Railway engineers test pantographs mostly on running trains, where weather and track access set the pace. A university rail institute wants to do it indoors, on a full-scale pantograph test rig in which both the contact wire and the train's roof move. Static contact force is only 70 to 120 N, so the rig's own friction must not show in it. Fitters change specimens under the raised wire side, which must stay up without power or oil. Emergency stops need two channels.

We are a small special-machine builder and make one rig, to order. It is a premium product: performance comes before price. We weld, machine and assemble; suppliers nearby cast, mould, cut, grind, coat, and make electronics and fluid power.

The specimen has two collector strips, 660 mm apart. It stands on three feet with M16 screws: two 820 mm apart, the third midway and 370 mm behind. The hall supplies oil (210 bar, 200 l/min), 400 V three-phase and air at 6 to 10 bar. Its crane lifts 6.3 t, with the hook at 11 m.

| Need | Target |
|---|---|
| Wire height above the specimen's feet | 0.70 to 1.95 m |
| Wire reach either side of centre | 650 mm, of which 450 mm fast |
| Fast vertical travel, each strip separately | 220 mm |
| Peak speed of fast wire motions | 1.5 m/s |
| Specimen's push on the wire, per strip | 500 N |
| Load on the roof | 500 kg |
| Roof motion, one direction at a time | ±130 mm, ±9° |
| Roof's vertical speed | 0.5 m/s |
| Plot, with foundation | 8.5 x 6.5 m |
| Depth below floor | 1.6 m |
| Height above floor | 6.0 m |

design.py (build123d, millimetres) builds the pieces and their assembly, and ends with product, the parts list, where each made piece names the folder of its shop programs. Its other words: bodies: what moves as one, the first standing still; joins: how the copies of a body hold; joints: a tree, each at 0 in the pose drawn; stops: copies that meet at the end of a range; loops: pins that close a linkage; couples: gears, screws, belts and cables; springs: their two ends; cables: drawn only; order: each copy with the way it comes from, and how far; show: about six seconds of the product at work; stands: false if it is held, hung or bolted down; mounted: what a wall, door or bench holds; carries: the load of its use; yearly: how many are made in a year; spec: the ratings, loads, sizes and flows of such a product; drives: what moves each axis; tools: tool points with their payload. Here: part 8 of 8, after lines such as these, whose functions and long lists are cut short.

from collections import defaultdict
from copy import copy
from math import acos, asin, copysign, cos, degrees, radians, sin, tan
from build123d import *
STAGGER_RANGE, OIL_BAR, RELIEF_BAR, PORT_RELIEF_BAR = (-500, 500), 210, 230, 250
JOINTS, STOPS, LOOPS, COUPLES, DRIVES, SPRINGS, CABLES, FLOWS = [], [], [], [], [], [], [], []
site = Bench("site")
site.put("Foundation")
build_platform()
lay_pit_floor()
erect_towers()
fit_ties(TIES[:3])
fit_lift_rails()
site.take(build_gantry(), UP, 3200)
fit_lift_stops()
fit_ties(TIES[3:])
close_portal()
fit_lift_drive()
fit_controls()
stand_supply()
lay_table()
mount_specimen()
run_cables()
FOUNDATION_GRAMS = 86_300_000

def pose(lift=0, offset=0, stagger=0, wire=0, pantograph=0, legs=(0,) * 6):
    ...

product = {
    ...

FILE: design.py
    # The control cabinet (real-time computer, drives, valve amplifiers, safety PLC) stands apart; its leads end at the junction cabinet and connector boxes.
    # 400 V 3-phase from the lab's mains through 125 A fuses and an isolator; each tower and the platform's base has its own 16 mm2 earth:
    #   lift motor, 11 A (20 A peak), with brake and encoder - inverter 7.5 kW with safe torque off and brake relay - 18 mm cable to the junction cabinet
    #   offset motor, 1.9 A (3.5 A peak), with brake, encoder and limit switches - inverter 1.5 kW with safe torque off and brake relay - 14 mm hybrid cable over the service loop
    #   six leg motors, 14 A (21 A peak), with brakes, fans, thermistors and encoders - six servo drives with safe torque off and brake output - 14 mm hybrid cables to the pit's connector box
    # 24 V DC 40 A from the cabinet's power supply:
    #   two servo valves, 40 mA - valve amplifiers; two LVDTs, two accelerometers and four pressure sensors - servo controller inputs;
    #   two load cells - amplifier board, 0.4 A on a fuse of 0.75 A: 5 and 6 mm leads to the amplifier box, then the 12 mm cable of ten screened pairs over both service loops;
    #   in it each valve has its own return, and all signals are read against a ground core that carries no current
    #   stagger valve, 0.3 A - servo controller output - 8 mm cable; its read head - SSI input - 8 mm cable
    #   three foot cells - bridge conditioners - 8 mm leads in the table's bundle
    #   latch switches, limit switches, air pressure switches and turn sensors - safety PLC inputs - 6 mm leads; beacon and dump valves, 6 A - safety PLC outputs
    #   twelve leg limit sensors - the servo drives' stop inputs - 5 mm leads to the pit's connector box
    #   five stop buttons, two area scanners and the gate switch of the lab's fence - two channels of the safety PLC, which takes torque off, sets brakes and rail clamps, and dumps oil and air - 8 and 10 mm cables
    #   1 kN on a load cell or 5 kN on a foot cell - trip relays to the safety PLC, which stops lift and legs, draws the contact bars up and drops the specimen
    # Oil 210 bar 200 l/min from the valve stand in 30 and 38 mm hoses, with peaks of 630 from the accumulators and relief at 230 bar; air 6 to 10 bar from the panel in 8 mm tubes.
    "cables": CABLES,
    "order": site.steps,
    "show": [
        {"move": pose(650, 230, 0, -60, 13.7), "seconds": 2},
        {"move": pose(-500, -230, 0, 0, -9.6, (-80,) * 6), "seconds": 2.5},
        {"move": pose(-250, 0, 300, -130, -11.4, (80,) * 6), "seconds": 1.5},
        {"move": pose(-250, 0, -350, 60, -4.6, (22, -15, 46, 40, -36, -40)), "seconds": 1.5},
        {"move": pose(-250, 0, 350, -100, -8.4, (-15, 22, -40, -36, 40, 46)), "seconds": 1.5},
        {"move": pose(), "seconds": 1.5},
    ],
    "stands": False,
    "carries": [{"on": ["Floor tread-1"], "newtons": 1500}],  # a fitter with tools
    "mounted": ["Foundation-1"],
    "spec": {"grams": 30_000_000 + FOUNDATION_GRAMS, "flows": FLOWS,
             "loads": [{"in": "Wire barrel-1", "bar": RELIEF_BAR}, {"in": "Transfer tube-1", "bar": PORT_RELIEF_BAR}]},
}
